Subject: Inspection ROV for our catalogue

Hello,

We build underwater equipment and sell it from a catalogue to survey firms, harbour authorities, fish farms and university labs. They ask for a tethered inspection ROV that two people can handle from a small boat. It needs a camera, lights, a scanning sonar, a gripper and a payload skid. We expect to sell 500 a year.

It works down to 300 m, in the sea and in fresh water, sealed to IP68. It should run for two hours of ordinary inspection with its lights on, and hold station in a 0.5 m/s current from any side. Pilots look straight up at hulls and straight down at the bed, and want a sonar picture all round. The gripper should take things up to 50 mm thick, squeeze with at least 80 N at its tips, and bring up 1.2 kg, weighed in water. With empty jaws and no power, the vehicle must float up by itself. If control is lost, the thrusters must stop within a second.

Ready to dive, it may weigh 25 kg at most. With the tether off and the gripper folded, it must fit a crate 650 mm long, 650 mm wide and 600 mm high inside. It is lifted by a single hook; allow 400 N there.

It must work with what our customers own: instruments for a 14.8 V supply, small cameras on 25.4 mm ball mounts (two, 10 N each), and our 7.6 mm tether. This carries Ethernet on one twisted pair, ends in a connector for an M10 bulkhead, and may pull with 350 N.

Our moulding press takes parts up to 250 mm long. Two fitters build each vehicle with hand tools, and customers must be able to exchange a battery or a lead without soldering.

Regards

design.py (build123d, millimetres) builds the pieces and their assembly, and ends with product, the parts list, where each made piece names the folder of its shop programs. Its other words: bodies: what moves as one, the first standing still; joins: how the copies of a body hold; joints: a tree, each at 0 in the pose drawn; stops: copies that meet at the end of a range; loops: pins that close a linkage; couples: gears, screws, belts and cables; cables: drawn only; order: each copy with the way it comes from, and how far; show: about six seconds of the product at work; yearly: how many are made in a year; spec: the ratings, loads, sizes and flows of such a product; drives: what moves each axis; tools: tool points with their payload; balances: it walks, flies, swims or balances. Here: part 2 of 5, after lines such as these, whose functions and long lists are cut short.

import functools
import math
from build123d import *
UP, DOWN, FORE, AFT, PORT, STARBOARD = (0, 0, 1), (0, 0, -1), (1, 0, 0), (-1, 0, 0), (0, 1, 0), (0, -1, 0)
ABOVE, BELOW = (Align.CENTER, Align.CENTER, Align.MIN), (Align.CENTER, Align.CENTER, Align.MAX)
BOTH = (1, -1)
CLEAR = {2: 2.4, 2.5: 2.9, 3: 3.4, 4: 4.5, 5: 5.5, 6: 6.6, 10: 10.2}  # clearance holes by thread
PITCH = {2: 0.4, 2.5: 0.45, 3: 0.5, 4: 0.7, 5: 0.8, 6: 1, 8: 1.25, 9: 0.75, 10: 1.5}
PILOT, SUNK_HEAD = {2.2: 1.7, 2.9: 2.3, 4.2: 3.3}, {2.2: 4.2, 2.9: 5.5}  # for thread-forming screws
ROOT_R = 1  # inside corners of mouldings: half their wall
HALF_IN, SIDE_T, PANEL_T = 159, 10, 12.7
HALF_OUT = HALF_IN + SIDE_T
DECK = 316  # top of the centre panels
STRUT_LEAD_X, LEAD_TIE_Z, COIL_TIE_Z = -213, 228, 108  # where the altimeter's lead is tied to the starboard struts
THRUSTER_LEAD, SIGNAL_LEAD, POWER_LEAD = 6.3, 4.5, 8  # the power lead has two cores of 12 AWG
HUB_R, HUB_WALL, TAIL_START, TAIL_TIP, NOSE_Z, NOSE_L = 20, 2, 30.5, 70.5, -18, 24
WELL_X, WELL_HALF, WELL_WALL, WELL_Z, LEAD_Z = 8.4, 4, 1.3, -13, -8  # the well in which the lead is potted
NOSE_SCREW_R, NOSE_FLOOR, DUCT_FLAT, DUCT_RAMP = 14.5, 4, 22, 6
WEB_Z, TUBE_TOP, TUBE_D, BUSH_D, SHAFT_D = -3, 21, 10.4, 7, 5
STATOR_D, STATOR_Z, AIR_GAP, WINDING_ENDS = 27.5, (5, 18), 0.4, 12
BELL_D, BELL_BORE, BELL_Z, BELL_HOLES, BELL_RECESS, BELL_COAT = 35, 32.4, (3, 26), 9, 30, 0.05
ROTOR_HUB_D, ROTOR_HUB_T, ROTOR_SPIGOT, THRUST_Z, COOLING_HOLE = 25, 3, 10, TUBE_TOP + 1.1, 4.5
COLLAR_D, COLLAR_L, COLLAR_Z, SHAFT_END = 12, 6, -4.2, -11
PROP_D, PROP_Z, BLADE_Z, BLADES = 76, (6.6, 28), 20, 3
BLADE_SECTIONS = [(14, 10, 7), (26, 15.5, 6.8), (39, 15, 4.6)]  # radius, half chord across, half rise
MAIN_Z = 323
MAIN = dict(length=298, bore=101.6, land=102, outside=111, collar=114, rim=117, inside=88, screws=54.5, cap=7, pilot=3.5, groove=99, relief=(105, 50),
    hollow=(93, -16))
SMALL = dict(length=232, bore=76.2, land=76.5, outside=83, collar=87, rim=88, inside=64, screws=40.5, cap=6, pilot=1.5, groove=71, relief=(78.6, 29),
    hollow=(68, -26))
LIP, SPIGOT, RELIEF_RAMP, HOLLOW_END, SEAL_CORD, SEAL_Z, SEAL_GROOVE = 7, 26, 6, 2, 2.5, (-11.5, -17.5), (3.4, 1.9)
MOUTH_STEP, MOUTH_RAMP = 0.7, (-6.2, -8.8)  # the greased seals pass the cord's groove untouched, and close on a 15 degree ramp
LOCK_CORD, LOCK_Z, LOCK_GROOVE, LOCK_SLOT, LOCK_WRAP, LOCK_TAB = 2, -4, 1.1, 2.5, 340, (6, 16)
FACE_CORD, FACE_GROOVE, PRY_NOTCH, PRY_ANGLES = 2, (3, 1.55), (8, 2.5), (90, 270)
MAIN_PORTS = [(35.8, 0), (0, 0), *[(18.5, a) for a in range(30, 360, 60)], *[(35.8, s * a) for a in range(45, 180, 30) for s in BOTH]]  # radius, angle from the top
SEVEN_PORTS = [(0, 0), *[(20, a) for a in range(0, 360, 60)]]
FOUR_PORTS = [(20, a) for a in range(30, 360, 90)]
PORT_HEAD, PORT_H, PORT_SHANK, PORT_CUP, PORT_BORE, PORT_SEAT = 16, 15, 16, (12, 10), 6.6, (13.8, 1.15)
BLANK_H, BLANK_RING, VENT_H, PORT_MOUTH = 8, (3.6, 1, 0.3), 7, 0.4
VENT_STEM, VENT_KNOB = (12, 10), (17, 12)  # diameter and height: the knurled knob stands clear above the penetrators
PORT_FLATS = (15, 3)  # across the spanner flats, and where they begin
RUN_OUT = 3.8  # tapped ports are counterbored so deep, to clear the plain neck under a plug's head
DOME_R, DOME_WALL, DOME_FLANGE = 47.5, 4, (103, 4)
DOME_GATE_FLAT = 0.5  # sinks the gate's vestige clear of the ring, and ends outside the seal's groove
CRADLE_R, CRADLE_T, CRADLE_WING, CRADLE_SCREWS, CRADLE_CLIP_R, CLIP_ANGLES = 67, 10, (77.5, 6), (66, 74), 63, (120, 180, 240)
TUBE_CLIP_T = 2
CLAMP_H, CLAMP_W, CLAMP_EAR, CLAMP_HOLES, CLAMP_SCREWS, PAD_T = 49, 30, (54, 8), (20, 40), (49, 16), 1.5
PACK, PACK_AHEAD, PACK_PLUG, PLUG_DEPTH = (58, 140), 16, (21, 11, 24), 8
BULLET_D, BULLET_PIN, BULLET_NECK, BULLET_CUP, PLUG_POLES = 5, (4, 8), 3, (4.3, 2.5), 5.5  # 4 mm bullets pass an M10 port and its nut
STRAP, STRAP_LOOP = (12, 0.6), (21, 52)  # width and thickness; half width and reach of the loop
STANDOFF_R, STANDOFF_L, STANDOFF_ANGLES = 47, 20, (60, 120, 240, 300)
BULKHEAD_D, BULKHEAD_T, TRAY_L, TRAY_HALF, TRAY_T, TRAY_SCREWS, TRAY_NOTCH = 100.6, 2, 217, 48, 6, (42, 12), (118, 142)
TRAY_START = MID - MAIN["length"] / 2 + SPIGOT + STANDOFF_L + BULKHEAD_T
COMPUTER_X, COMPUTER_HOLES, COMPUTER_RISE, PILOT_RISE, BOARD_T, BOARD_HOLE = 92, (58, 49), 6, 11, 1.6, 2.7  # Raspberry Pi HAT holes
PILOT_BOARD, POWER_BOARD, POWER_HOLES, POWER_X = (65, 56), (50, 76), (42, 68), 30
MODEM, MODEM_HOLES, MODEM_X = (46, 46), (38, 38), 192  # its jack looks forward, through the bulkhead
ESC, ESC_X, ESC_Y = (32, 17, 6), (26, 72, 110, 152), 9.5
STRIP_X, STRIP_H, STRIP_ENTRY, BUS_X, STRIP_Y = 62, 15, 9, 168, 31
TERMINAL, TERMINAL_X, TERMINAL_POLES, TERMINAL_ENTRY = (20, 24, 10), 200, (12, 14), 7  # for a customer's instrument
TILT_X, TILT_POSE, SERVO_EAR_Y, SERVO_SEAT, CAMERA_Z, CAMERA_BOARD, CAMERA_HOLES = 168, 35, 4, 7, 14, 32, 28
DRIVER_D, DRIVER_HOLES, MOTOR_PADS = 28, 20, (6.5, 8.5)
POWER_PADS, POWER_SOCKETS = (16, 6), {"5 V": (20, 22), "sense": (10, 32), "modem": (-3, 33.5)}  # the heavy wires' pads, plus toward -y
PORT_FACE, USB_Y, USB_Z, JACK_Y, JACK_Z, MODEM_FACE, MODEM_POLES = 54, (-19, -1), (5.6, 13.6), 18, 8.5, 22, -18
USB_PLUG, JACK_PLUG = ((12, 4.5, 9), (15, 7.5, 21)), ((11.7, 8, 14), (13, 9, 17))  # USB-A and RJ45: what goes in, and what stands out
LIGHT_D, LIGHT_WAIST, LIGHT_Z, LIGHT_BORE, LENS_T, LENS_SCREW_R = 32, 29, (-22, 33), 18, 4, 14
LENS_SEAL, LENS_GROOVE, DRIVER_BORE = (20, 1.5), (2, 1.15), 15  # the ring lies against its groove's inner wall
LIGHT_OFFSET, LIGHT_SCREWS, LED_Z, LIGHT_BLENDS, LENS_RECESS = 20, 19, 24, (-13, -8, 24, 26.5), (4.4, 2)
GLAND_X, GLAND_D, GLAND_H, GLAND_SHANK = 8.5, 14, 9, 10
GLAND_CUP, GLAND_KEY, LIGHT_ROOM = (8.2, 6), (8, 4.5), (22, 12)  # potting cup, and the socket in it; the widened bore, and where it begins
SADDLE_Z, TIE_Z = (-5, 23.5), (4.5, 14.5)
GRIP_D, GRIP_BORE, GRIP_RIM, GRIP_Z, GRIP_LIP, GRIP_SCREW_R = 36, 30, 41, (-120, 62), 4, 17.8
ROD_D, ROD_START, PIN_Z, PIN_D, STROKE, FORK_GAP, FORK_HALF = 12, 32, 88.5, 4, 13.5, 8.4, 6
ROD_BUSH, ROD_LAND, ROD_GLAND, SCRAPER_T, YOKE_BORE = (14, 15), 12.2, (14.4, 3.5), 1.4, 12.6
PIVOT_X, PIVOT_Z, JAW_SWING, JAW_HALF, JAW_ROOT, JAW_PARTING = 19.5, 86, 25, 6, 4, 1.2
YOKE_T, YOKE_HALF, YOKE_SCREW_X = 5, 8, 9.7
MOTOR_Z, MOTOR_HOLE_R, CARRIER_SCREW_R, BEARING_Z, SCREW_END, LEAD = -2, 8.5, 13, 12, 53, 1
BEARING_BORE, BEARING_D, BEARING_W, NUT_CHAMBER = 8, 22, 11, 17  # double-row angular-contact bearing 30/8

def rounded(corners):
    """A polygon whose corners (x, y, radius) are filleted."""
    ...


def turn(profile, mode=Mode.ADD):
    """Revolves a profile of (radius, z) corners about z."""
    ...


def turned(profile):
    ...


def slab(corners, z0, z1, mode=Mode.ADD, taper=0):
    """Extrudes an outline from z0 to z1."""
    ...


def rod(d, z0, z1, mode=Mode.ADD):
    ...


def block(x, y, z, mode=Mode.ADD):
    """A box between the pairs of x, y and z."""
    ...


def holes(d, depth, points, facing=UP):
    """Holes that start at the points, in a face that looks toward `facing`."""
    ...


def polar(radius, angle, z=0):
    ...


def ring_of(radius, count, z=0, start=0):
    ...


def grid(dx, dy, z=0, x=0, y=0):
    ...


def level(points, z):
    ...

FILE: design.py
def nose_outline(inset):
    with BuildSketch(Plane.XZ) as nose:
        with BuildLine():
            r, tip = HUB_R - inset, NOSE_L - inset
            Polyline((0, tip), (0, 0), (r + (0.1 if inset else -0.1), 0), (r, NOSE_FLOOR))
            Spline((r, NOSE_FLOOR), (0.74 * r, NOSE_FLOOR + 0.62 * (tip - NOSE_FLOOR)), (0, tip), tangents=((-0.03, 1), (-1, 0)))
        make_face()
    return nose.sketch


def make_nose_cone():
    with BuildPart() as room:
        revolve(nose_outline(HUB_WALL), Axis.Z)
        with PolarLocations(NOSE_SCREW_R, 2):
            Cone(4.1, 4.5, NOSE_L, align=ABOVE, mode=Mode.SUBTRACT)
    with BuildPart() as nose:
        revolve(nose_outline(0), Axis.Z)
        add(room.part, mode=Mode.SUBTRACT)
        with Locations(*ring_of(NOSE_SCREW_R, 2, NOSE_FLOOR)):
            Cone(2.4, 2.7, NOSE_L, align=ABOVE, mode=Mode.SUBTRACT)
        holes(2.5, NOSE_FLOOR, ring_of(NOSE_SCREW_R, 2, NOSE_FLOOR))
        with Locations(*[Rot(0, 0, side + a) for side in (90, 270) for a in range(-45, 46, 15)]):
            block((16, 21), (-0.8, 0.8), (0, 2.8), Mode.SUBTRACT)  # drain slots
    return nose.part


def blade_section(radius, across, rise, hand):
    with BuildSketch(Plane.YZ.offset(radius)) as section:
        with BuildLine():
            lead, trail, edge, belly = (hand * across, BLADE_Z - rise), (-hand * across, BLADE_Z + rise), 0.4, 1.7 - radius / 50
            for s in BOTH:
                ThreePointArc((lead[0], lead[1] + s * edge), (0, BLADE_Z + s * belly), (trail[0], trail[1] + s * edge))
            for y, z in (lead, trail):
                Line((y, z - edge), (y, z + edge))
        make_face()
    return section.sketch


def blade_shadows(hand):
    """The room under each blade's chord."""
    sections = []
    for radius, across, rise in BLADE_SECTIONS:
        ends = [(k * hand * (across + 0.6), BLADE_Z - k * rise * (1 + 0.6 / across)) for k in BOTH]
        sections.append(Plane.YZ.offset(radius) * rounded([*ends, (ends[1][0] * 1.15, -5), (ends[0][0] * 1.15, -5)]))
    shadow = loft(sections, mode=Mode.PRIVATE)
    return [Rot(0, 0, 360 * k / BLADES) * shadow for k in range(BLADES)]


def propeller(hand):
    z0, z1 = PROP_Z
    top, between = z1 + 2 * ROOT_R, Rot(0, 0, 180 / BLADES)  # the blades' root fillets run out through the hub's face
    with BuildPart() as prop:
        blade = loft([blade_section(*s, hand) for s in BLADE_SECTIONS], mode=Mode.PRIVATE)
        add(between * turned([(0, z0), (HUB_R, z0), (HUB_R - 0.38, top), (0, top)]))
        inward = between * turned([(0, z0), (HUB_R - 0.45, z0), (HUB_R - 0.01, top), (0, top)])  # the hub's draft runs the other way under the blades
        for shadow in blade_shadows(hand):
            add(shadow, mode=Mode.SUBTRACT)
            add(shadow & inward)
        with PolarLocations(0, BLADES):
            add(blade)
        fillet(prop.edges(Select.NEW).sort_by(SortBy.LENGTH)[-2 * BLADES:], ROOT_R)
        rod(PROP_D, 0, z1, Mode.INTERSECT)
        turn([(0, z0), (BELL_D / 2 + 0.35, z0), (BELL_D / 2 + 2 * BELL_COAT, BELL_Z[1], ROOT_R), (0, BELL_Z[1])], Mode.SUBTRACT)
        holes(CLEAR[3], 2, ring_of(BELL_HOLES, 2, z1))
        holes(COOLING_HOLE, 2, ring_of(BELL_HOLES, 2, z1, 90))
    return prop.part


def make_right_propeller():
    return propeller(1)


def make_left_propeller():
    return propeller(-1)


BELL_FLOOR, SPIGOT_R = THRUST_Z + ROTOR_HUB_T, ROTOR_SPIGOT / 2 - BELL_COAT - 0.02
BELL_PROFILE = [(BELL_BORE / 2 + 0.3, BELL_Z[0]), (BELL_D / 2, BELL_Z[0]), (BELL_D / 2, BELL_Z[1] - ROOT_R), (BELL_D / 2 - ROOT_R, BELL_Z[1]),
    (ROTOR_SPIGOT / 2, BELL_Z[1]), (ROTOR_SPIGOT / 2, BELL_FLOOR), (BELL_RECESS / 2, BELL_FLOOR), (BELL_RECESS / 2, THRUST_Z),
    (BELL_BORE / 2, THRUST_Z), (BELL_BORE / 2, BELL_Z[0] + 0.5)]


def make_rotor_bell():
    """The magnets' back iron. Nothing rubs on it and it has no thread or tight fit, so its coats are unbroken."""
    with BuildPart() as bell:
        turn(BELL_PROFILE)
        holes(CLEAR[3], 1, ring_of(BELL_HOLES, 2, BELL_Z[1]))
        holes(COOLING_HOLE, 1, ring_of(BELL_HOLES, 2, BELL_Z[1], 90))
    return bell.part


ROTOR_HUB_PROFILE = [(SHAFT_D / 2, THRUST_Z), (ROTOR_HUB_D / 2 - 0.3, THRUST_Z), (ROTOR_HUB_D / 2, THRUST_Z + 0.3), (ROTOR_HUB_D / 2, BELL_FLOOR),
    (SPIGOT_R, BELL_FLOOR), (SPIGOT_R, BELL_Z[1] - 0.3), (SPIGOT_R - 0.3, BELL_Z[1]), (SHAFT_D / 2, BELL_Z[1])]


def make_rotor_hub():
    """Seats the shaft and runs on the bush's flange; the propeller's screws clamp the bell to it"""
    with BuildPart() as hub:
        turn(ROTOR_HUB_PROFILE)
        holes(3, ROTOR_HUB_T, ring_of(BELL_HOLES, 2, BELL_FLOOR))
        holes(COOLING_HOLE, ROTOR_HUB_T, ring_of(BELL_HOLES, 2, BELL_FLOOR, 90))
    return hub.part


SHAFT_RUNS, SHAFT_PRESS, SHAFT_FLAT = SHAFT_D - 0.08, SHAFT_D + 0.03, 2  # pressed in and soaked, the bushes leave 0.05
SHAFT_PROFILE = [(0, SHAFT_END), (SHAFT_RUNS / 2 - 0.3, SHAFT_END), (SHAFT_RUNS / 2, SHAFT_END + 0.3), (SHAFT_RUNS / 2, THRUST_Z),
    (SHAFT_PRESS / 2, THRUST_Z + 0.2), (SHAFT_PRESS / 2, BELL_Z[1]), (0, BELL_Z[1])]


def make_rotor_shaft():
    with BuildPart() as shaft:
        turn(SHAFT_PROFILE)
        block((SHAFT_FLAT, 3), (-3, 3), (COLLAR_Z - COLLAR_L / 2 - 2, COLLAR_Z - COLLAR_L / 2 + 2), Mode.SUBTRACT)
    return shaft.part


COLLAR_PROFILE = [(SHAFT_D / 2, 0), (COLLAR_D / 2 - 0.4, 0), (COLLAR_D / 2, 0.4), (COLLAR_D / 2, COLLAR_L - 0.4), (COLLAR_D / 2 - 0.4, COLLAR_L),
    (SHAFT_D / 2, COLLAR_L)]


def make_shaft_collar():
    with BuildPart() as collar:
        turn(COLLAR_PROFILE)
        holes(3, COLLAR_D / 2, [(COLLAR_D / 2, 0, COLLAR_L / 2)], (1, 0, 0))
    return collar.part


def make_stator():
    """Twelve wound teeth on a laminated hub, dipped in epoxy."""
    with BuildPart() as stator:
        rod(STATOR_D, *STATOR_Z)
        rod(STATOR_D - 3, 2, TUBE_TOP - 0.5)
        with PolarLocations(STATOR_D / 2, 12):
            Box(8, 1, 60, mode=Mode.SUBTRACT)
        rod(TUBE_D + 0.06, 0, TUBE_TOP, Mode.SUBTRACT)
        with Locations(polar(WINDING_ENDS, 45)):  # the winding's three ends, where the lead is soldered on and potted
            rod(4.6, LEAD_Z, 3.5)
    return stator.part


def make_magnet_ring():
    with BuildPart() as magnets:
        rod(BELL_BORE - 2 * BELL_COAT - 0.06, STATOR_Z[0] - 0.5, THRUST_Z)
        rod(STATOR_D + 2 * AIR_GAP, 0, BELL_Z[1], Mode.SUBTRACT)
        with PolarLocations(STATOR_D / 2, 14):
            Box(3.6, 1, 2 * STATOR_Z[1] + 1, mode=Mode.SUBTRACT)
    return magnets.part


def make_bush():
    with BuildPart() as bush:
        turn([(SHAFT_D / 2, -4), (BUSH_D / 2 - 0.3, -4), (BUSH_D / 2 + 0.02, -3.5), (BUSH_D / 2 + 0.02, 0), (5.5, 0), (5.5, 1), (SHAFT_D / 2, 1)])
    return bush.part


# ======== Pressure housings

CRADLE_X = MAIN["length"] / 2 + LIP + MAIN["cap"] - CRADLE_T / 2


def mouth_radius(size):
    return size["land"] / 2 + MOUTH_STEP


def tube_profile(size):
    half, land, collar, outside = size["length"] / 2, size["land"] / 2, size["collar"] / 2, size["outside"] / 2
    lock, mouth = half + LOCK_Z, mouth_radius(size)
    outer = [(outside, half - 14), (collar, half - 10), (collar, half - 0.5), (collar - 0.5, half)]
    inner = [(mouth + 0.4, half), (mouth, half - 1), (mouth, lock + LOCK_GROOVE), (mouth + LOCK_GROOVE, lock + LOCK_GROOVE),
        (mouth + LOCK_GROOVE, lock - LOCK_GROOVE), (mouth, lock - LOCK_GROOVE), (mouth, half + MOUTH_RAMP[0]), (land, half + MOUTH_RAMP[1]),
        (land, half - SPIGOT - 1), (size["bore"] / 2, half - SPIGOT - 2)]
    relief, start = size["relief"]  # the bore is widened between the ends, for buoyancy
    end = outer + inner + [(size["bore"] / 2, half - start), (relief / 2, half - start - RELIEF_RAMP)]
    return end + [(r, -z) for r, z in end[::-1]]


def pressure_tube(size):
    with BuildPart() as tube:
        turn(tube_profile(size))
        with BuildSketch(Plane.YZ.offset(mouth_radius(size) - LOCK_GROOVE)):  # each cord is fed in along a tangent to its groove
            with Locations(*[(size["collar"] / 4, s * (size["length"] / 2 + LOCK_Z)) for s in BOTH]):
                SlotCenterToCenter(size["collar"] / 2, LOCK_SLOT)
        extrude(amount=10, mode=Mode.SUBTRACT)
    return tube.part


def make_main_tube():
    return pressure_tube(MAIN)


def make_battery_tube():
    return pressure_tube(SMALL)


def flange_profile(size):
    fit, rim, inside = size["land"] / 2 - 0.05, size["rim"] / 2, size["inside"] / 2
    wide, start = size["hollow"][0] / 2, size["hollow"][1]  # for buoyancy
    hollow = [(inside, HOLLOW_END), (wide, HOLLOW_END)] + [(wide, start), (inside, start)] * (start > -SPIGOT)
    mouth = hollow[-1][0]
    corners, step = [(mouth + 0.5, -SPIGOT), (fit - 0.6, -SPIGOT), (fit, -SPIGOT + 1.5)], fit + MOUTH_STEP
    groove = lambda r, z, half, root: [(r, z - half), (root, z - half), (root, z + half), (r, z + half)]
    for z in SEAL_Z[::-1]:
        corners += groove(fit, z, SEAL_GROOVE[0] / 2, size["land"] / 2 - SEAL_GROOVE[1])
    corners += [(fit, MOUTH_RAMP[0] - 1), (step, MOUTH_RAMP[0] + 0.2), *groove(step, LOCK_Z, LOCK_GROOVE, step - LOCK_GROOVE)]
    return corners + [(step, 0), (rim - 0.4, 0), (rim, 0.4), (rim, LIP - 0.4), (rim - 0.4, LIP), (inside + 0.5, LIP), (inside, LIP - 0.5),
        *hollow, (mouth, -SPIGOT + 0.5)]


def flange(size):
    with BuildPart() as ring:
        turn(flange_profile(size))
        r, (width, depth) = size["groove"] / 2, FACE_GROOVE
        turn([(r - width / 2, LIP - depth), (r + width / 2, LIP - depth), (r + width / 2, LIP), (r - width / 2, LIP)], Mode.SUBTRACT)
        holes(3, LIP, ring_of(size["screws"], 6, LIP))
        holes(*PRY_NOTCH, [polar(size["rim"] / 2, a) for a in PRY_ANGLES], DOWN)  # a blade twisted here starts the flange out of its tube
    return ring.part


def make_main_flange():
    with BuildPart() as ring:
        add(flange(MAIN))
        holes(3, 7.5, [polar(STANDOFF_R, a, -SPIGOT) for a in STANDOFF_ANGLES], DOWN)
    return ring.part


def make_battery_flange():
    return flange(SMALL)


def cap_profile(size):
    rim, pilot, top, foot = size["rim"] / 2, size["inside"] / 2 - 0.1, size["cap"], -size["pilot"]
    return [(0, foot), (pilot - 0.5, foot), (pilot, foot + 0.5), (pilot, 0), (rim - 0.4, 0), (rim, 0.4), (rim, top - 0.4), (rim - 0.4, top), (0, top)]


SCALLOPS, SCALLOP_R, SCALLOP_DEPTH = (78, 102, 258, 282), 10, 1.5


def end_cap(size, ports):
    with BuildPart() as cap:
        turn(cap_profile(size))
        top = size["cap"]
        holes(CLEAR[3], top, ring_of(size["screws"], 6, top))
        holes(2 * SCALLOP_R, top, [polar(size["rim"] / 2 + SCALLOP_R - SCALLOP_DEPTH, a, top) for a in SCALLOPS])  # finger grips
        if ports:
            holes(CLEAR[10], top + size["pilot"], [polar(r, a, top) for r, a in ports])
            holes(*PORT_SEAT, [polar(r, a, top) for r, a in ports])
    return cap.part


def make_main_cap():
    return end_cap(MAIN, MAIN_PORTS)


def make_plain_cap():
    return end_cap(SMALL, [])


def make_seven_port_cap():
    return end_cap(SMALL, SEVEN_PORTS)


def make_four_port_cap():
    return end_cap(SMALL, FOUR_PORTS)


def make_dome():
    rim, thick = DOME_FLANGE[0] / 2, DOME_FLANGE[1]
    with BuildPart() as dome:
        with BuildSketch(Plane.XZ):
            with BuildLine():
                inside = DOME_R - DOME_WALL
                CenterArc((0, thick), DOME_R, 0, 90)
                CenterArc((0, thick), inside, 0, 90)
                Line((0, thick + inside), (0, thick + DOME_R))
                Polyline((inside, thick), (inside + 0.1, 0), (rim, 0), (rim - 0.1, thick), (DOME_R, thick))
            make_face()
        revolve(axis=Axis.Z)
        flat = rim - DOME_GATE_FLAT
        extrude(rounded([(flat, 0), (rim, 0), (rim, thick), (flat - 0.05, thick)]).moved(Rot(90, 0, 0)), rim, both=True, mode=Mode.SUBTRACT)
    return dome.part


DOME_RING_PROFILE = [(DOME_FLANGE[0] / 2 + 0.1, 0), (MAIN["rim"] / 2 - 0.4, 0), (MAIN["rim"] / 2, 0.4), (MAIN["rim"] / 2, MAIN["cap"] - 0.4),
    (MAIN["rim"] / 2 - 0.4, MAIN["cap"]),
                     (DOME_R + 0.8, MAIN["cap"]), (DOME_R + 0.3, MAIN["cap"] - 0.5), (DOME_R + 0.3, DOME_FLANGE[1]), (DOME_FLANGE[0] / 2 + 0.1,
                         DOME_FLANGE[1])]


def make_dome_ring():
    with BuildPart() as ring:
        turn(DOME_RING_PROFILE)
        holes(CLEAR[3], MAIN["cap"], ring_of(MAIN["screws"], 6, MAIN["cap"]))
    return ring.part


def plug_profile(head, height, thread, shank, inside):
    """A round head on a threaded shank; `inside` runs down the bore from the top."""
    root = thread / 2 - 0.7 * PITCH[thread]
    return [(root, -shank), (thread / 2, -shank + thread / 2 - root), (thread / 2, 0), (head / 2 - 0.3, 0), (head / 2, 0.3), (head / 2, height - 0.6),
        (head / 2 - 0.6, height), *inside]


PENETRATOR_PROFILE = plug_profile(PORT_HEAD, PORT_H, 10, PORT_SHANK,
    [(PORT_CUP[0] / 2, PORT_H), (PORT_CUP[0] / 2, PORT_H - PORT_CUP[1]), (PORT_BORE / 2, PORT_H - PORT_CUP[1]),
    (PORT_BORE / 2, PORT_MOUTH - PORT_SHANK), (PORT_BORE / 2 + PORT_MOUTH, -PORT_SHANK)])
BLANK_PROFILE = plug_profile(PORT_HEAD, BLANK_H, 10, PORT_SHANK, [(0, BLANK_H), (0, -PORT_SHANK)])
VENT_BOLT_PROFILE = plug_profile(PORT_HEAD, VENT_H, 10, PORT_SHANK,
    [(4.9, VENT_H), (4.9, VENT_H - PORT_SEAT[1]), (3.25, VENT_H - PORT_SEAT[1]), (3.25, VENT_H - RUN_OUT), (3, VENT_H - RUN_OUT), (3, -4), (2.5, -4),
    (2.5, -PORT_SHANK)])
VENT_TOP = VENT_STEM[1] + VENT_KNOB[1]
VENT_PLUG_PROFILE = plug_profile(VENT_STEM[0], VENT_TOP, 6, 9, [])[:5] + [(VENT_STEM[0] / 2, VENT_STEM[1]), (VENT_KNOB[0] / 2 - 0.6, VENT_STEM[1]),
    (VENT_KNOB[0] / 2, VENT_STEM[1] + 0.6), (VENT_KNOB[0] / 2, VENT_TOP - 0.6), (VENT_KNOB[0] / 2 - 0.6, VENT_TOP), (0, VENT_TOP), (0, -9)]
GLAND_FLOOR = GLAND_H - GLAND_CUP[1]
GLAND_PROFILE = plug_profile(GLAND_D, GLAND_H, 8, GLAND_SHANK,
    [(GLAND_CUP[0] / 2, GLAND_H), (GLAND_CUP[0] / 2, GLAND_FLOOR), (2.3, GLAND_FLOOR), (2.3, -GLAND_SHANK)])


def flatted(profile, across, foot):
    """A turned piece with two spanner flats above `foot`."""
    with BuildPart() as piece:
        turn(profile)
        for s in BOTH:
            block((-10, 10), (s * across / 2, s * 10), (foot, 20), Mode.SUBTRACT)
    return piece.part


def make_penetrator():
    return flatted(PENETRATOR_PROFILE, *PORT_FLATS)


def make_blank():
    ring, width, deep = BLANK_RING
    with BuildPart() as blank:
        add(flatted(BLANK_PROFILE, *PORT_FLATS))
        add(sleeve(ring + width, ring - width, BLANK_H - deep, BLANK_H), mode=Mode.SUBTRACT)
    return blank.part


def make_vent_bolt():
    return flatted(VENT_BOLT_PROFILE, *PORT_FLATS)


def make_vent_plug():
    return turned(VENT_PLUG_PROFILE)


def make_relief_valve():
    """Its sprung poppet lifts to let gas out through the holes under the cap; the sea only shuts it tighter."""
    with BuildPart() as valve:
        add(flatted(plug_profile(PORT_HEAD, VENT_H, 10, PORT_SHANK, [(2.5, VENT_H), (2.5, -PORT_SHANK)]), *PORT_FLATS))
        rod(PORT_HEAD, VENT_H, 2 * VENT_H)
        chamfer(valve.edges().group_by(Axis.Z)[-1], 0.6)
        for angle in (0, 90, 180, 270):
            holes(2, 3, [polar(PORT_HEAD / 2, angle, VENT_H + 2)], polar(1, angle))
    return valve.part


def make_light_gland():
    """Its head is knurled. A hexagon key in the cup tightens it from straight behind, before the lead is potted."""
    with BuildPart() as gland:
        turn(GLAND_PROFILE)
        hexagon(GLAND_KEY[0], GLAND_H - GLAND_KEY[1], GLAND_H, Mode.SUBTRACT)
    return gland.part


def gland_potting(lead):
    with BuildPart() as resin:
        add(sleeve(GLAND_CUP[0] - 0.05, lead, GLAND_FLOOR, GLAND_H - 0.5))
        hexagon(GLAND_KEY[0] - 0.05, GLAND_H - GLAND_KEY[1], GLAND_H - 0.5)
        if lead:
            rod(lead, GLAND_FLOOR, GLAND_H, Mode.SUBTRACT)
    return resin.part


def sleeve(outside, inside, z0, z1):
    return turned([(inside / 2, z0), (outside / 2, z0), (outside / 2, z1), (inside / 2, z1)])


def make_cradle():
    """A saddle under the tube's end, with a wing under each centre panel; x is up."""
    top = DECK - PANEL_T - MAIN_Z
    with BuildPart() as cradle:
        with BuildSketch(Plane.XY.offset(-CRADLE_T)) as outline:
            Circle(CRADLE_R)
            with Locations((top - CRADLE_WING[1] / 2, 0)):
                Rectangle(CRADLE_WING[1], 2 * CRADLE_WING[0])
            with Locations((top, 0)):
                Rectangle(100, 200, align=(Align.MIN, Align.CENTER), mode=Mode.SUBTRACT)
            Circle(MAIN["rim"] / 2, mode=Mode.SUBTRACT)
            fillet([v for v in outline.vertices() if v.X < top - 1 and abs(v.Y) < CRADLE_R and abs(v.Y) > 1], 4.5)
        extrude(amount=CRADLE_T)
        holes(3, CRADLE_T, [polar(CRADLE_CLIP_R, a) for a in CLIP_ANGLES])
        holes(4, CRADLE_WING[1] + 4, [(top, s * y, -CRADLE_T / 2) for y in CRADLE_SCREWS for s in BOTH], (1, 0, 0))
    return cradle.part


def make_tube_clip():
    span = CRADLE_CLIP_R - MAIN["screws"]
    with BuildPart() as clip:
        with BuildSketch():
            SlotCenterToCenter(span, 8)
        extrude(amount=TUBE_CLIP_T)
        holes(CLEAR[3], TUBE_CLIP_T, [(s * span / 2, 0, TUBE_CLIP_T) for s in BOTH])
    return clip.part


CLAMP_R, CLAMP_GAP = SMALL["outside"] / 2 + PAD_T, 0.5


def make_tube_clamp():
    """One of two like halves: one ear is tapped, the other is clear."""
    reach, ear = CLAMP_EAR
    with BuildPart() as clamp:
        half = [(reach, CLAMP_GAP), (reach, ear), (45, ear), (45, 24, 20), (27, CLAMP_H, 4)]
        slab(half + [(-c[0], *c[1:]) for c in half[::-1]], -CLAMP_W / 2, CLAMP_W / 2)
        rod(2 * CLAMP_R, -CLAMP_W / 2, CLAMP_W / 2, Mode.SUBTRACT)
        for s, d in ((1, 3), (-1, CLEAR[3])):
            holes(d, ear, [(s * CLAMP_SCREWS[0], ear, k * CLAMP_SCREWS[1] / 2) for k in BOTH], (0, 1, 0))
        holes(4, 14, [(y, CLAMP_H, x) for x, y, _ in grid(*CLAMP_HOLES)], (0, 1, 0))
    return clamp.part


def make_clamp_pad():
    with BuildPart() as pad:
        add(sleeve(2 * CLAMP_R, SMALL["outside"] - 0.5, -12.5, 12.5))
        block((-50, 50), (3, 50), (-20, 20), Mode.INTERSECT)
    return pad.part


def make_battery_pack():
    with BuildPart() as pack:
        rod(PACK[0], -PACK[1] / 2, PACK[1] / 2)
        fillet(pack.edges(), 3)
        with Locations((0, 0, PACK[1] / 2)):
            Box(PACK_PLUG[0] - 0.06, PACK_PLUG[1] - 0.06, PLUG_DEPTH, align=BELOW, mode=Mode.SUBTRACT)  # its socket
    return pack.part


def make_battery_plug():
    with BuildPart() as plug:
        Box(*PACK_PLUG, align=ABOVE)
        holes(BULLET_CUP[0] + 0.1, BULLET_CUP[1], [(k * PLUG_POLES, 0, PACK_PLUG[2]) for k in BOTH])  # its solder cups
    return plug.part


BULLET_PAIR = 2 * BULLET_NECK + BULLET_PIN[1]


def make_bullet_pin():
    (pin, long), (cup, deep) = BULLET_PIN, BULLET_CUP
    return turned([(0, -deep), (cup / 2, -deep), (cup / 2, 0), (BULLET_D / 2, 0), (BULLET_D / 2, BULLET_NECK), (pin / 2, BULLET_NECK),
        (pin / 2, BULLET_NECK + long, 1), (0, BULLET_NECK + long)])


def make_bullet_socket():
    (pin, long), (cup, deep) = BULLET_PIN, BULLET_CUP
    return turned([(0, -deep), (cup / 2, -deep), (cup / 2, 0), (BULLET_D / 2, 0), (BULLET_D / 2, BULLET_NECK + long),
        (pin / 2 - 0.02, BULLET_NECK + long), (pin / 2 - 0.02, BULLET_NECK - 0.5), (0, BULLET_NECK - 0.5)])


def make_pull_strap():
    """A sewn loop of webbing, taped lengthwise round the pack; its free end reaches the tube's mouth."""
    (wide, thick), (half, reach), r, end = STRAP, STRAP_LOOP, PACK[0] / 2, PACK[1] / 2
    outline = lambda t: [(r + t, -end - t, 3 + t), (r + t, end + t, 3 + t), (half + t, end + t, 2 - t), (half + t, end + reach + t, 18 + t)]
    with BuildPart() as strap:
        for t, mode in ((thick, Mode.ADD), (0, Mode.SUBTRACT)):
            extrude(Plane.YZ * rounded(outline(t) + [(-y, z, k) for y, z, k in outline(t)[::-1]]), wide / 2, both=True, mode=mode)
    return strap.part


PACK_ROOM = SMALL["length"] / 2 - SPIGOT - PACK[1] / 2


def pack_pad(length):
    """A cup between the pack's end and the flange; its rim lies in the tube's widened bore."""
    inside, pack, bore, wide = PACK[0] / 2 - 5, PACK[0] / 2, SMALL["bore"] / 2, SMALL["relief"][0] / 2
    return turned([(inside, 0), (pack, 0), (pack, -20), (wide, -20), (wide, -6), (bore, -1), (bore, length), (inside, length)])


def locking_cord(size):
    """It runs in along the tube's slot and round the grooves of tube and flange; a moulded tab pulls it out."""
    r, (tab, long) = mouth_radius(size), LOCK_TAB
    tail = math.ceil(math.sqrt((size["collar"] / 2) ** 2 - (r - tab / 2) ** 2)) + 1
    with BuildPart() as cord:
        with BuildSketch(Plane.XZ):
            with Locations((r, 0)):
                Circle(LOCK_CORD / 2)
        revolve(axis=Axis((0, 0, 0), DOWN), revolution_arc=LOCK_WRAP)
        with Locations(Plane((r, 0, 0), x_dir=FORE, z_dir=PORT).location):
            rod(LOCK_CORD, 0, tail)
            rod(tab, tail, tail + long)
    return cord.part


def make_camera_shoe():
    """Stick-on quick-release shoe for an action camera."""
    with BuildPart() as shoe:
        with BuildSketch():
            RectangleRounded(42, 34, 12)
        extrude(amount=3)
        for y in BOTH:
            block((-13, 13), (y * 11, y * 14.5), (3, 9))
            block((-13, 13), (y * 8, y * 11), (7, 9))
        block((-15, 15), (-1.5, 1.5), (3, 6))
    return shoe.part


def make_tether_tail():
    """Bulkhead connector with its short lead and dummy plug."""
    with BuildPart() as tail:
        turn([(0, -PORT_SHANK), (5, -PORT_SHANK), (5, 0), (11.5, 0), (11.5, 3), (9.5, 4), (9.5, 8), (8, 9), (8, 18), (5.5, 24), (0, 24)])
        with BuildLine(Plane.XZ) as path:
            Line((0, 20), (0, 34))
            bend = JernArc((0, 34), (0, 1), 34, 62)
            last = Line(bend @ 1, bend @ 1 + (bend % 1) * 24)
        with BuildSketch(Plane.XY.offset(20)):
            Circle(4.5)
        sweep(path=path.line)
        with Locations(Plane(path.line @ 1, z_dir=path.line % 1).location):
            rod(13, -4, 9)
    return tail.part


def make_depth_sensor():
    return turned([(0, -PORT_SHANK - 4), (3.5, -PORT_SHANK - 4), (3.5, -PORT_SHANK), (5, -PORT_SHANK), (5, 0), (8, 0), (8, 11), (7, 12), (1.5, 12),
        (1.5, 9), (0, 9)])


# ======== Electronics

def make_bulkhead():
    """x is up. The windows pass the wiring above and below the tray."""
    with BuildPart() as bulkhead:
        rod(BULKHEAD_D, 0, BULKHEAD_T)
        for s in BOTH:
            slab([(s * 10, -38, 4), (s * 20, -36, 10), (s * 41, -20, 12), (s * 41, 20, 12), (s * 20, 36, 10), (s * 10, 38, 4)], 0, BULKHEAD_T,
                Mode.SUBTRACT)
        holes(CLEAR[3], BULKHEAD_T, [polar(STANDOFF_R, a, BULKHEAD_T) for a in STANDOFF_ANGLES])
        holes(CLEAR[3], BULKHEAD_T, [(0, s * y, BULKHEAD_T) for y in TRAY_SCREWS for s in BOTH])
    return bulkhead.part


STRIP_HOLES = [(STRIP_X + a * 40, s * STRIP_Y) for a in BOTH for s in BOTH]
BUS_HOLES = [(BUS_X + a * 31, s * STRIP_Y) for a in BOTH for s in BOTH]
TIE_Y = ESC_Y + ESC[1] / 2 + 0.5

def make_tray():
    with BuildPart() as tray:
        block((0, TRAY_L), (-TRAY_HALF, TRAY_HALF), (-TRAY_T / 2, TRAY_T / 2))
        posts = grid(*POWER_HOLES, 0, POWER_X) + grid(*COMPUTER_HOLES, 0, COMPUTER_X) + grid(*MODEM_HOLES, 0, MODEM_X)
        holes(2.5, TRAY_T, level(posts + STRIP_HOLES + BUS_HOLES, TRAY_T / 2))
        holes(4, TRAY_T, [(x, s * TIE_Y, TRAY_T / 2) for x in ESC_X for s in BOTH])
        holes(6, TRAY_T, [(POWER_X + POWER_PADS[0], s * POWER_PADS[1], TRAY_T / 2) for s in BOTH])  # the bus pair dives through
        for s in BOTH:  # wire ways between the two faces
            x0, x1 = TRAY_NOTCH
            slab([(x0, s * 50), (x0, s * 41, 4), (x1, s * 41, 4), (x1, s * 50)], -TRAY_T / 2, TRAY_T / 2, Mode.SUBTRACT)
        holes(3, 10, [(0, s * TRAY_SCREWS[0], 0) for s in BOTH], AFT)
        holes(3, 10, [(TRAY_L, s * y, 0) for y in TRAY_SCREWS for s in BOTH], FORE)
    return tray.part


def circuit_board(size, pattern):
    with BuildPart() as board:
        with BuildSketch():
            RectangleRounded(*size, 3)
        extrude(amount=BOARD_T)
        holes(BOARD_HOLE, BOARD_T, grid(*pattern, BOARD_T))
    return board.part


def make_autopilot_board():
    return circuit_board(PILOT_BOARD, COMPUTER_HOLES)


def make_power_board():
    with BuildPart() as board:
        add(circuit_board(POWER_BOARD, POWER_HOLES))
        holes(4.4, BOARD_T, grid(2 * POWER_PADS[0], 2 * POWER_PADS[1], BOARD_T))  # for the feed's bullets and the bus pair
    return board.part


def make_gripper_board():
    with BuildPart() as board:
        rod(DRIVER_D, 0, BOARD_T)
        holes(BOARD_HOLE, BOARD_T, ring_of(DRIVER_HOLES / 2, 2, BOARD_T))
    return board.part


def make_computer():
    with BuildPart() as computer:
        with BuildSketch():
            with Locations((10, 0)):
                RectangleRounded(85, 56, 3)
        extrude(amount=BOARD_T)
        holes(BOARD_HOLE, BOARD_T, grid(*COMPUTER_HOLES, BOARD_T))
        block((-25.4, 25.4), (22, 27), (BOARD_T, BOARD_T + 2.4))  # the 40-pin header's base
        block((-10, 5), (-4, 11), (BOARD_T, BOARD_T + 2.5))
        for y, half, high in (*[(y, 6.6, 15.5) for y in USB_Y], (JACK_Y, 8, 13.5)):
            block((PORT_FACE - 18, PORT_FACE), (y - half, y + half), (BOARD_T, BOARD_T + high))
        for y in USB_Y:
            for z in USB_Z:
                socket(USB_PLUG, PORT_FACE, y, z)
        socket(JACK_PLUG, PORT_FACE, JACK_Y, JACK_Z)
    return computer.part


def socket(plug, x, y, z):
    """Cuts a plug's socket into a face that looks along x."""
    wide, high, deep = plug[0]
    with Locations((x - deep / 2, y, z)):
        Box(deep, wide - 0.04, high - 0.04, mode=Mode.SUBTRACT)


def make_plug(plug):
    with BuildPart() as piece:
        Box(*plug[1], align=ABOVE)
        fillet(piece.edges().filter_by(Axis.Z), 2)
        Box(*plug[0], align=BELOW)
    return piece.part


def make_tether_modem():
    with BuildPart() as modem:
        add(circuit_board(MODEM, MODEM_HOLES))
        block((MODEM_FACE - 18, MODEM_FACE), (-8, 8), (BOARD_T, 15))
        socket(JACK_PLUG, MODEM_FACE, 0, JACK_Z)
        block((-16, 0), (-14, 14), (BOARD_T, 7))
        block((-8, 8), (MODEM_POLES - 4, MODEM_POLES + 3), (BOARD_T, 11))
    return modem.part


def make_speed_controller():
    with BuildPart() as esc:
        Box(*ESC, align=ABOVE)
        fillet(esc.edges().filter_by(Axis.X), 1.5)
    return esc.part


def tie_loop(corners, width):
    """A closed strap, 1 thick, round an outline."""
    with BuildPart() as tie:
        inside = rounded(corners)
        extrude(offset(inside, 1, mode=Mode.PRIVATE), width / 2, both=True)
        extrude(inside, width / 2, both=True, mode=Mode.SUBTRACT)
    return tie.part


def make_controller_tie():
    half, low = TIE_Y - 0.5, -TRAY_T / 2 - ESC[2]
    return tie_loop([(-half, low, 1.5), (half, low, 1.5), (half, TRAY_T / 2), (-half, TRAY_T / 2)], 2.5)


def strut_tie(outer, inner, leads, width):
    """A tie round a strut of the starboard side, which lies between two x, and round the leads on its inner face."""
    top, rear = SIGNAL_LEAD + 0.2 - HALF_IN, STRUT_LEAD_X - SIGNAL_LEAD * (leads - 0.5)
    with BuildPart() as tie:
        add(tie_loop([(outer, -HALF_OUT), (inner, -HALF_OUT), (inner, -HALF_IN), (STRUT_LEAD_X + SIGNAL_LEAD / 2, top, 1), (rear, top, 1),
            (outer, -HALF_IN)], width))
        block((rear, rear + width + 2), (top + 0.5, top + width + 1), (-width / 2 - 1, width / 2 + 1))  # head
    return tie.part


def make_terminal_strip():
    """The cores push in from above; a button between each pair of entries frees them."""
    with BuildPart() as strip:
        Box(115, 6, 3, align=ABOVE)
        with GridLocations(10, 1, 12, 1):
            Box(7, 19, STRIP_H, align=ABOVE)
            Box(3, 4, STRIP_H + 1, align=ABOVE)
            with Locations((0, -5, STRIP_H), (0, 5, STRIP_H)):
                Cylinder(1.5, STRIP_ENTRY, align=BELOW, mode=Mode.SUBTRACT)
        holes(6, STRIP_H - 3, [(a * 40, 0, STRIP_H) for a in BOTH])
        holes(CLEAR[2.5], 3, [(a * 40, 0, 3) for a in BOTH])
    return strip.part


def make_bus_block():
    with BuildPart() as bus:
        Box(70, 16, 3, align=ABOVE)
        Box(54, 16, 9, align=ABOVE)
        with GridLocations(9, 1, 6, 1):
            Cylinder(3.2, 12, align=ABOVE)
        holes(CLEAR[2.5], 3, [(a * 31, 0, 3) for a in BOTH])
    return bus.part


def make_instrument_terminal():
    """Two poles, with a blade fuse in the live one. A customer's cores push in ahead of those from the bus blocks."""
    with BuildPart() as terminal:
        Box(*TERMINAL, align=ABOVE)
        block((-5.5, 5.5), (-2, 2), (0, TERMINAL[2] + 5))  # fuse
        holes(3, TERMINAL_ENTRY, grid(*TERMINAL_POLES, TERMINAL[2]))
    return terminal.part


def make_leak_probe():
    with BuildPart() as probe:
        Box(5, 12, 3, align=ABOVE)
    return probe.part


SERVO_HOLES, HORN_TOP, HORN_HOLES = (-19.2, 8.6), 14.5, 6


def make_servo_case():
    with BuildPart() as case:
        block((-16.7, 6.1), (-6.1, 6.1), (-15.9, 6.8))
        block((-21.45, 10.85), (-6.1, 6.1), (0, 2.5))
        rod(11.6, 6.8, 10.8)
        holes(2.3, 2.5, [(x, 0, 2.5) for x in SERVO_HOLES])
        holes(4.9, 4, [(0, 0, 10.8)])
    return case.part


def make_servo_output():
    with BuildPart() as output:
        rod(4.8, 6.9, HORN_TOP)
        slab([(x, y, 2.9) for x, y in ((-3, -9), (3, -9), (3, 9), (-3, 9))], HORN_TOP - 3, HORN_TOP)
        holes(2, 3, ring_of(HORN_HOLES, 2, HORN_TOP, 90))
    return output.part


def make_servo_bracket():
    """In the servo's axes: x forward, z along the tilt axis."""
    foot = TRAY_START + TRAY_L + BULKHEAD_T - TILT_X
    with BuildPart() as bracket:
        slab([(foot, -9), (11.5, -9, 7), (11.5, 9, 7), (foot, 9)], -SERVO_SEAT, 0)
        block((foot, foot + 4), (-9, 9), (-SERVO_EAR_Y - 17, -SERVO_EAR_Y + 17))
        block((-17, 6.4), (-6.4, 6.4), (-SERVO_SEAT, 0), Mode.SUBTRACT)
        holes(PILOT[2.2], SERVO_SEAT, [(x, 0, 0) for x in SERVO_HOLES])
        holes(CLEAR[3], 4, [(foot + 4, 0, s * TRAY_SCREWS[1] - SERVO_EAR_Y) for s in BOTH], FORE)
    return bracket.part


def make_camera_bracket():
    with BuildPart() as bracket:
        slab([(-9, -9, 8.5), (CAMERA_Z + 2.5, -9), (CAMERA_Z + 2.5, 9), (-9, 9, 8.5)], HORN_TOP, HORN_TOP + 2.5)
        block((CAMERA_Z, CAMERA_Z + 2.5), (-17, 17), (-SERVO_EAR_Y - 17, HORN_TOP + 2.5))
        with Locations(Plane((CAMERA_Z, 0, -SERVO_EAR_Y), x_dir=(0, 1, 0), z_dir=FORE).location):
            with Locations(*grid(CAMERA_HOLES, CAMERA_HOLES)):
                Cylinder(2.6, 5, align=ABOVE)
                Cylinder(PILOT[2.2] / 2, 5, align=ABOVE, mode=Mode.SUBTRACT)
        holes(CLEAR[2], 2.5, ring_of(HORN_HOLES, 2, HORN_TOP + 2.5, 90))
    return bracket.part


def make_camera():
    with BuildPart() as camera:
        Box(CAMERA_BOARD + 1, CAMERA_BOARD + 1, BOARD_T, align=ABOVE)
        holes(2.4, BOARD_T, grid(CAMERA_HOLES, CAMERA_HOLES, BOARD_T))
        Box(17, 17, 7, align=ABOVE)
        turn([(0, 7), (7, 7), (7, 13), (6, 13), (6, 17), (7.5, 17), (7.5, 21), (5.5, 21), (3, 19.8), (0, 20.4)])
    return camera.part


# ======== Lights

LIGHT_FLOOR, ROOM_TOP = LIGHT_Z[0] + GLAND_SHANK + 1, LIGHT_Z[1] - LIGHT_ROOM[1]
LIGHT_PROFILE = [(0, LIGHT_Z[0]), (LIGHT_D / 2 - 0.5, LIGHT_Z[0]), (LIGHT_D / 2, LIGHT_Z[0] + 0.5),
    *[(d / 2, z) for d, z in zip((LIGHT_D, LIGHT_WAIST, LIGHT_WAIST, LIGHT_D), LIGHT_BLENDS)], (LIGHT_D / 2, LIGHT_Z[1] - 0.3),
    (LIGHT_D / 2 - 0.3, LIGHT_Z[1]), (LIGHT_BORE / 2, LIGHT_Z[1]), (LIGHT_BORE / 2, LED_Z), (DRIVER_BORE / 2, LED_Z), (DRIVER_BORE / 2, ROOM_TOP),
    (LIGHT_ROOM[0] / 2, ROOM_TOP - RELIEF_RAMP), (LIGHT_ROOM[0] / 2, LIGHT_FLOOR), (0, LIGHT_FLOOR)]
GLAND_SEAT, GLAND_NECK = (11, 0.9), (8.5, 3.2)


def make_light_body():
    with BuildPart() as body:
        turn(LIGHT_PROFILE)
        add(sleeve(LENS_SEAL[0] + 2 * LENS_GROOVE[0], LENS_SEAL[0], LIGHT_Z[1] - LENS_GROOVE[1], LIGHT_Z[1]), mode=Mode.SUBTRACT)
        holes(2, 6.2, ring_of(LENS_SCREW_R, 4, LIGHT_Z[1], 45))
        holes(8, GLAND_SHANK + 5.5, ring_of(GLAND_X, 2, LIGHT_Z[0], 90), DOWN)
        for seat in (GLAND_SEAT, GLAND_NECK):
            holes(*seat, ring_of(GLAND_X, 2, LIGHT_Z[0], 90), DOWN)
    return body.part


def make_light_lens():
    with BuildPart() as lens:
        turn([(0, 0), (LIGHT_D / 2 + 0.3, 0), (LIGHT_D / 2 + 0.2, LENS_T, 0.6), (0, LENS_T)])
        holes(2.2, LENS_T, ring_of(LENS_SCREW_R, 4, LENS_T, 45))
        wide, deep = LENS_RECESS
        with BuildSketch(Plane.XY.offset(LENS_T - deep)):  # the screws' heads lie in notches of the rim
            with PolarLocations(LENS_SCREW_R + wide / 2, 4, 45):
                SlotCenterToCenter(wide, wide)
        extrude(amount=deep, taper=-2, mode=Mode.SUBTRACT)
    return lens.part


def make_led_module():
    with BuildPart() as led:
        rod(LIGHT_BORE - 0.3, 0, BOARD_T)
        rod(DRIVER_BORE - 1, -5, 0)  # the driver, on the back
        Box(7, 7, 2.4, align=ABOVE)
        turn([(0, 2.4), (3, 2.4), (3, 5, 2.5), (0, 5)])
    return led.part


def make_reflector():
    top = BOARD_T + 7
    return turned([(5.3, BOARD_T), (LIGHT_BORE / 2 - 0.1, BOARD_T), (LIGHT_BORE / 2 - 0.1, top), (LIGHT_BORE / 2 - 0.9, top), (7.3, 4.5, 5)])


SADDLE_HALF, SADDLE_LIP, TIE_SLOT = 10, 12, (5, 1.3)


def make_light_saddle():
    with BuildPart() as saddle:
        block((SADDLE_LIP, LIGHT_OFFSET), (-SADDLE_HALF, SADDLE_HALF), SADDLE_Z)
        rod(LIGHT_WAIST, *SADDLE_Z, Mode.SUBTRACT)
        for z in TIE_Z:
            block((LIGHT_OFFSET - TIE_SLOT[1], 22), (-12, 12), (z - TIE_SLOT[0] / 2, z + TIE_SLOT[0] / 2), Mode.SUBTRACT)
        holes(3, LIGHT_OFFSET - SADDLE_LIP, [(LIGHT_OFFSET, 0, z) for z in (0, LIGHT_SCREWS)], FORE)
    return saddle.part


def make_light_tie():
    """One tie, taken twice round light and saddle."""
    r, back, middle = LIGHT_WAIST / 2, LIGHT_OFFSET - TIE_SLOT[1], sum(TIE_Z) / 2
    touch = math.degrees(math.atan2(SADDLE_HALF, back) + math.acos(r / math.hypot(back, SADDLE_HALF)))
    with BuildSketch() as inside:
        Circle(r)
        add(rounded([polar(r, -touch), (back, -SADDLE_HALF), (back, SADDLE_HALF), polar(r, touch)]))
    with BuildPart() as tie:
        extrude(offset(inside.sketch, 1, mode=Mode.PRIVATE), 20)
        extrude(inside.sketch, 20, mode=Mode.SUBTRACT)
        low, high = TIE_Z
        vee = [(-22, middle - 1.3), (-15, middle - 1.3), (back, low - 1.25), (22, low - 1.25), (22, low + 1.25), (back, low + 1.25), (-5, middle),
            (back, high - 1.25), (22, high - 1.25), (22, high + 1.25), (back, high + 1.25), (-15, middle + 1.3), (-22, middle + 1.3)]
        extrude(rounded(vee).moved(Rot(90, 0, 0)), 25, both=True, mode=Mode.INTERSECT)
        block((-r - 4.4, -r - 0.5), (-2.5, 2.5), (middle - 2.35, middle + 2.35))
    return tie.part


# ======== Gripper

BODY_PROFILE = [(GRIP_BORE / 2 + 0.4, GRIP_Z[0]), (GRIP_RIM / 2, GRIP_Z[0]), (GRIP_RIM / 2, GRIP_Z[0] + 7), (GRIP_D / 2, GRIP_Z[0] + 13),
    (GRIP_D / 2, GRIP_Z[1] - 13), (GRIP_RIM / 2, GRIP_Z[1] - 7),
                (GRIP_RIM / 2, GRIP_Z[1]), (GRIP_BORE / 2 + 0.4, GRIP_Z[1]), (GRIP_BORE / 2, GRIP_Z[1] - 1), (GRIP_BORE / 2, GRIP_Z[0] + 1)]
GRIP_FIT, GRIP_SEAL_Z, GRIP_SEAL_ROOT = GRIP_BORE / 2 - 0.06, 4.5, GRIP_BORE / 2 - 1.55
TAIL_SPIGOT, NOSE_FACE = 9, GRIP_Z[1] + GRIP_LIP


def make_gripper_body():
    with BuildPart() as body:
        turn(BODY_PROFILE)
        holes(2.5, 6.5, ring_of(GRIP_SCREW_R, 4, GRIP_Z[0], 45), DOWN)
        holes(2.5, 6.5, ring_of(GRIP_SCREW_R, 4, GRIP_Z[1], 45))
    return body.part


def spigot_outline(length):
    """The outside of an end piece, from the spigot's tip over its O-ring groove to the lip's face; z = 0 is the body's end."""
    groove = [(GRIP_FIT, -GRIP_SEAL_Z - 1.4), (GRIP_SEAL_ROOT, -GRIP_SEAL_Z - 1.4), (GRIP_SEAL_ROOT, -GRIP_SEAL_Z + 1.4),
        (GRIP_FIT, -GRIP_SEAL_Z + 1.4)]
    return [(GRIP_FIT - 0.5, -length), (GRIP_FIT, -length + 1), *groove, (GRIP_FIT, 0), (GRIP_RIM / 2, 0), (GRIP_RIM / 2, GRIP_LIP - 0.5),
        (GRIP_RIM / 2 - 0.5, GRIP_LIP)]


TAIL_PROFILE = [(5, -TAIL_SPIGOT), *spigot_outline(TAIL_SPIGOT), (PORT_SEAT[0] / 2, GRIP_LIP), (PORT_SEAT[0] / 2, GRIP_LIP - PORT_SEAT[1]),
                (5.1, GRIP_LIP - PORT_SEAT[1]), (5.1, GRIP_LIP - RUN_OUT), (5, GRIP_LIP - RUN_OUT)]


def make_gripper_tail():
    with BuildPart() as tail:
        turn(TAIL_PROFILE)
        holes(CLEAR[2.5], GRIP_LIP, ring_of(GRIP_SCREW_R, 4, GRIP_LIP, 45))
        holes(2.5, 8, ring_of(DRIVER_HOLES / 2, 2, -TAIL_SPIGOT), DOWN)
    return tail.part


NOSE_SPIGOT = GRIP_Z[1] - BEARING_Z
OPEN_STOP, BEARING_TOP = ROD_START + STROKE - GRIP_Z[1], BEARING_W - NOSE_SPIGOT
BUSH_TOP, SEAL_FLOOR = OPEN_STOP + ROD_BUSH[1] + 0.5, GRIP_LIP - ROD_GLAND[1]
NOSE_PROFILE = [(BEARING_D / 2 + 0.4, -NOSE_SPIGOT), *spigot_outline(NOSE_SPIGOT), (ROD_GLAND[0] / 2, GRIP_LIP), (ROD_GLAND[0] / 2, SEAL_FLOOR),
    (ROD_LAND / 2, SEAL_FLOOR), (ROD_LAND / 2, BUSH_TOP), (ROD_BUSH[0] / 2, BUSH_TOP), (ROD_BUSH[0] / 2, OPEN_STOP), (NUT_CHAMBER / 2, OPEN_STOP),
    (NUT_CHAMBER / 2, BEARING_TOP), (BEARING_D / 2, BEARING_TOP), (BEARING_D / 2, 0.4 - NOSE_SPIGOT)]


def make_gripper_nose():
    """Seats the rod's bush, seal and scraper and the lead screw's bearing; its chamber's floor stops the drive nut at full opening"""
    with BuildPart() as nose:
        turn(NOSE_PROFILE)
        holes(CLEAR[2.5], GRIP_LIP, ring_of(GRIP_SCREW_R, 4, GRIP_LIP, 45))
        holes(3, 7, ring_of(YOKE_SCREW_X, 2, GRIP_LIP))
        holes(2, 7, ring_of(CARRIER_SCREW_R, 2, -NOSE_SPIGOT), DOWN)
    return nose.part


CARRIER_PROFILE = [(6.05, MOTOR_Z), (GRIP_FIT - 0.4, MOTOR_Z), (GRIP_FIT, MOTOR_Z + 0.4), (GRIP_FIT, BEARING_Z - 0.4), (GRIP_FIT - 0.4, BEARING_Z),
    (NUT_CHAMBER / 2, BEARING_Z), (NUT_CHAMBER / 2, BEARING_Z - 0.5), (5.6, BEARING_Z - 0.5), (5.6, MOTOR_Z + 2.2), (6.05, MOTOR_Z + 2.2)]
HUB_SCREW_Z = MOTOR_Z + 8


def make_motor_carrier():
    """Joins the gear motor to the nose and shuts the bearing in"""
    with BuildPart() as carrier:
        turn(CARRIER_PROFILE)
        holes(2.7, BEARING_Z - MOTOR_Z, ring_of(MOTOR_HOLE_R, 2, BEARING_Z, 90))
        holes(4.8, 5, ring_of(MOTOR_HOLE_R, 2, BEARING_Z, 90))
        holes(2.2, BEARING_Z - MOTOR_Z, ring_of(CARRIER_SCREW_R, 2, BEARING_Z))
        holes(3.5, GRIP_FIT, [polar(GRIP_FIT, 45, HUB_SCREW_Z)], polar(1, 45))
    return carrier.part


LOCK_END = BEARING_Z + BEARING_W + 4.6
LEAD_PROFILE = [(2, MOTOR_Z + 2.5), (5.2, MOTOR_Z + 2.5), (5.2, BEARING_Z), (4, BEARING_Z), (4, LOCK_END - 0.6), (3.4, LOCK_END), (3, LOCK_END),
                (3, SCREW_END - 0.7), (2.3, SCREW_END), (0, SCREW_END), (0, BEARING_Z - 1), (2, BEARING_Z - 1)]


def make_lead_screw():
    """M6 runs in the drive nut; M8 takes the ring that locks the bearing"""
    with BuildPart() as screw:
        turn(LEAD_PROFILE)
        holes(3, 5.2, [(5.2, 0, HUB_SCREW_Z)], FORE)
    return screw.part


LOCK_RING_PROFILE = [(4, 0), (5.25, 0), (5.8, 0.55), (5.8, 4), (4, 4)]


def make_lock_ring():
    return turned(LOCK_RING_PROFILE)


NUT_D, NUT_L, NUT_HEAD, NUT_SLOT, NUT_NECK = 9, 11.2, (15.5, 2), (1.5, 1), 2
NUT_PROFILE = plug_profile(*NUT_HEAD, NUT_D, NUT_L, [(3.25, NUT_HEAD[1]), (3.25, 0), (3, 0), (3, -NUT_L)])


def make_drive_nut():
    """Screwed into the push rod on a fine thread, against its flange, which is also the open stop."""
    with BuildPart() as nut:
        turn(NUT_PROFILE)
        with Locations((0, 0, NUT_HEAD[1])):
            Box(NUT_HEAD[0], *NUT_SLOT, align=BELOW, mode=Mode.SUBTRACT)
    return nut.part


ROD_RUNS = ROD_D - 0.1  # its hard coat adds 0.04, which leaves 0.06 of play in the bush
ROD_BORE, ROD_TAPPED, PIN_HOLE = (6.5, 23), NUT_L + 2.5, PIN_D - 0.03
FORK_D, FORK_START, FORK_Z, FORK_END, FORK_R = 16, 71.8, 73.5, PIN_Z + 5.5, 5
ROD_PROFILE = [(NUT_D / 2 + 0.1, ROD_START), (ROD_RUNS / 2 - 0.5, ROD_START), (ROD_RUNS / 2, ROD_START + 1), (ROD_RUNS / 2, FORK_START),
    (FORK_D / 2, FORK_START), (FORK_D / 2, FORK_END), (0, FORK_END), (0, ROD_START + ROD_BORE[1]), (ROD_BORE[0] / 2, ROD_START + ROD_BORE[1]),
    (ROD_BORE[0] / 2, ROD_START + ROD_TAPPED), (NUT_D / 2, ROD_START + ROD_TAPPED), (NUT_D / 2, ROD_START + NUT_NECK),
    (NUT_D / 2 + 0.1, ROD_START + NUT_NECK)]


def make_push_rod():
    with BuildPart() as push_rod:
        turn(ROD_PROFILE)
        side = [(-FORK_HALF, 0), (FORK_HALF, 0), (FORK_HALF, FORK_END, FORK_R), (-FORK_HALF, FORK_END, FORK_R)]
        extrude(rounded(side).moved(Rot(90, 0, 0)), FORK_HALF, both=True, mode=Mode.INTERSECT)
        block((-FORK_D, FORK_D), (-FORK_GAP / 2, FORK_GAP / 2), (FORK_Z, FORK_END), Mode.SUBTRACT)
        holes(PIN_HOLE, 2 * FORK_HALF, [(0, FORK_HALF, PIN_Z)], PORT)
    return push_rod.part


HORN_SLOT_X = 9


def make_jaw_yoke():
    """x along the rod from the nose's face, y across the jaws."""
    tip = PIVOT_Z + 6 - NOSE_FACE
    with BuildPart() as yoke:
        horn = [(0, 20, 0), (10, PIVOT_X + 6.5, 3), (tip, PIVOT_X + 6, 3), (tip, PIVOT_X - 6.5, 3), (14, PIVOT_X - 6.5, 0), (YOKE_T, 15.6, 2.2)]
        slab(horn[::-1] + [(x, -y, r) for x, y, r in horn], -YOKE_HALF, YOKE_HALF)
        block((HORN_SLOT_X, 40), (-30, 30), (-FORK_GAP / 2, FORK_GAP / 2), Mode.SUBTRACT)
        holes(YOKE_BORE, YOKE_T, [(YOKE_T, 0, 0)], FORE)
        holes(CLEAR[3], YOKE_T, [(YOKE_T, s * YOKE_SCREW_X, 0) for s in BOTH], FORE)
        holes(3, 2 * YOKE_HALF, [(tip - 6, s * PIVOT_X, YOKE_HALF) for s in BOTH])
    return yoke.part


PIN_SHUT = Vector(PIN_Z - PIVOT_Z, -PIVOT_X)
PIN_OPEN = (PIN_SHUT + (STROKE, 0)).rotate(Axis.Z, -JAW_SWING)
JAW_TEETH, TOOTH, JAW_TIP, LUG_GAP, SLOT_SPARE = 16, 1.3, 2.2, 0.1, 0.5
JAW_WINDOW = [(11.2, 3.6, 2.5), (32.5, 7.6, 50), (56.5, -3.5, 2), (53.5, -8.6, 2), (37, -4.8, 50), (19.5, -8.8, 5), (12, -3.5, 5)]
JAW_HINGE = [(-6, 5.4, 5), (10, 7.6), (14, -4.2), (-6, -4.2, 4)]
JAW_LUG = [(-4.5, -2), (12, -2), (24, -10), (24, -12.6), (16.5, -16.4, 8), (16.5, -29, 8), (5, -37, 9), (-8.8, -24, 10), (-3, -11.5, 8)]
LUG_ROOM = [(-8, -4.2), (12.5, -4.2, 6), (18, -11.5, 8), (18, -25), (-8, -25)]  # for the other jaw's lug
HINGE_CORE = [(4.2, -6), (4.2, 1.8, 1.5), (8.8, 1.8, 1.5), (9.4, -6)]
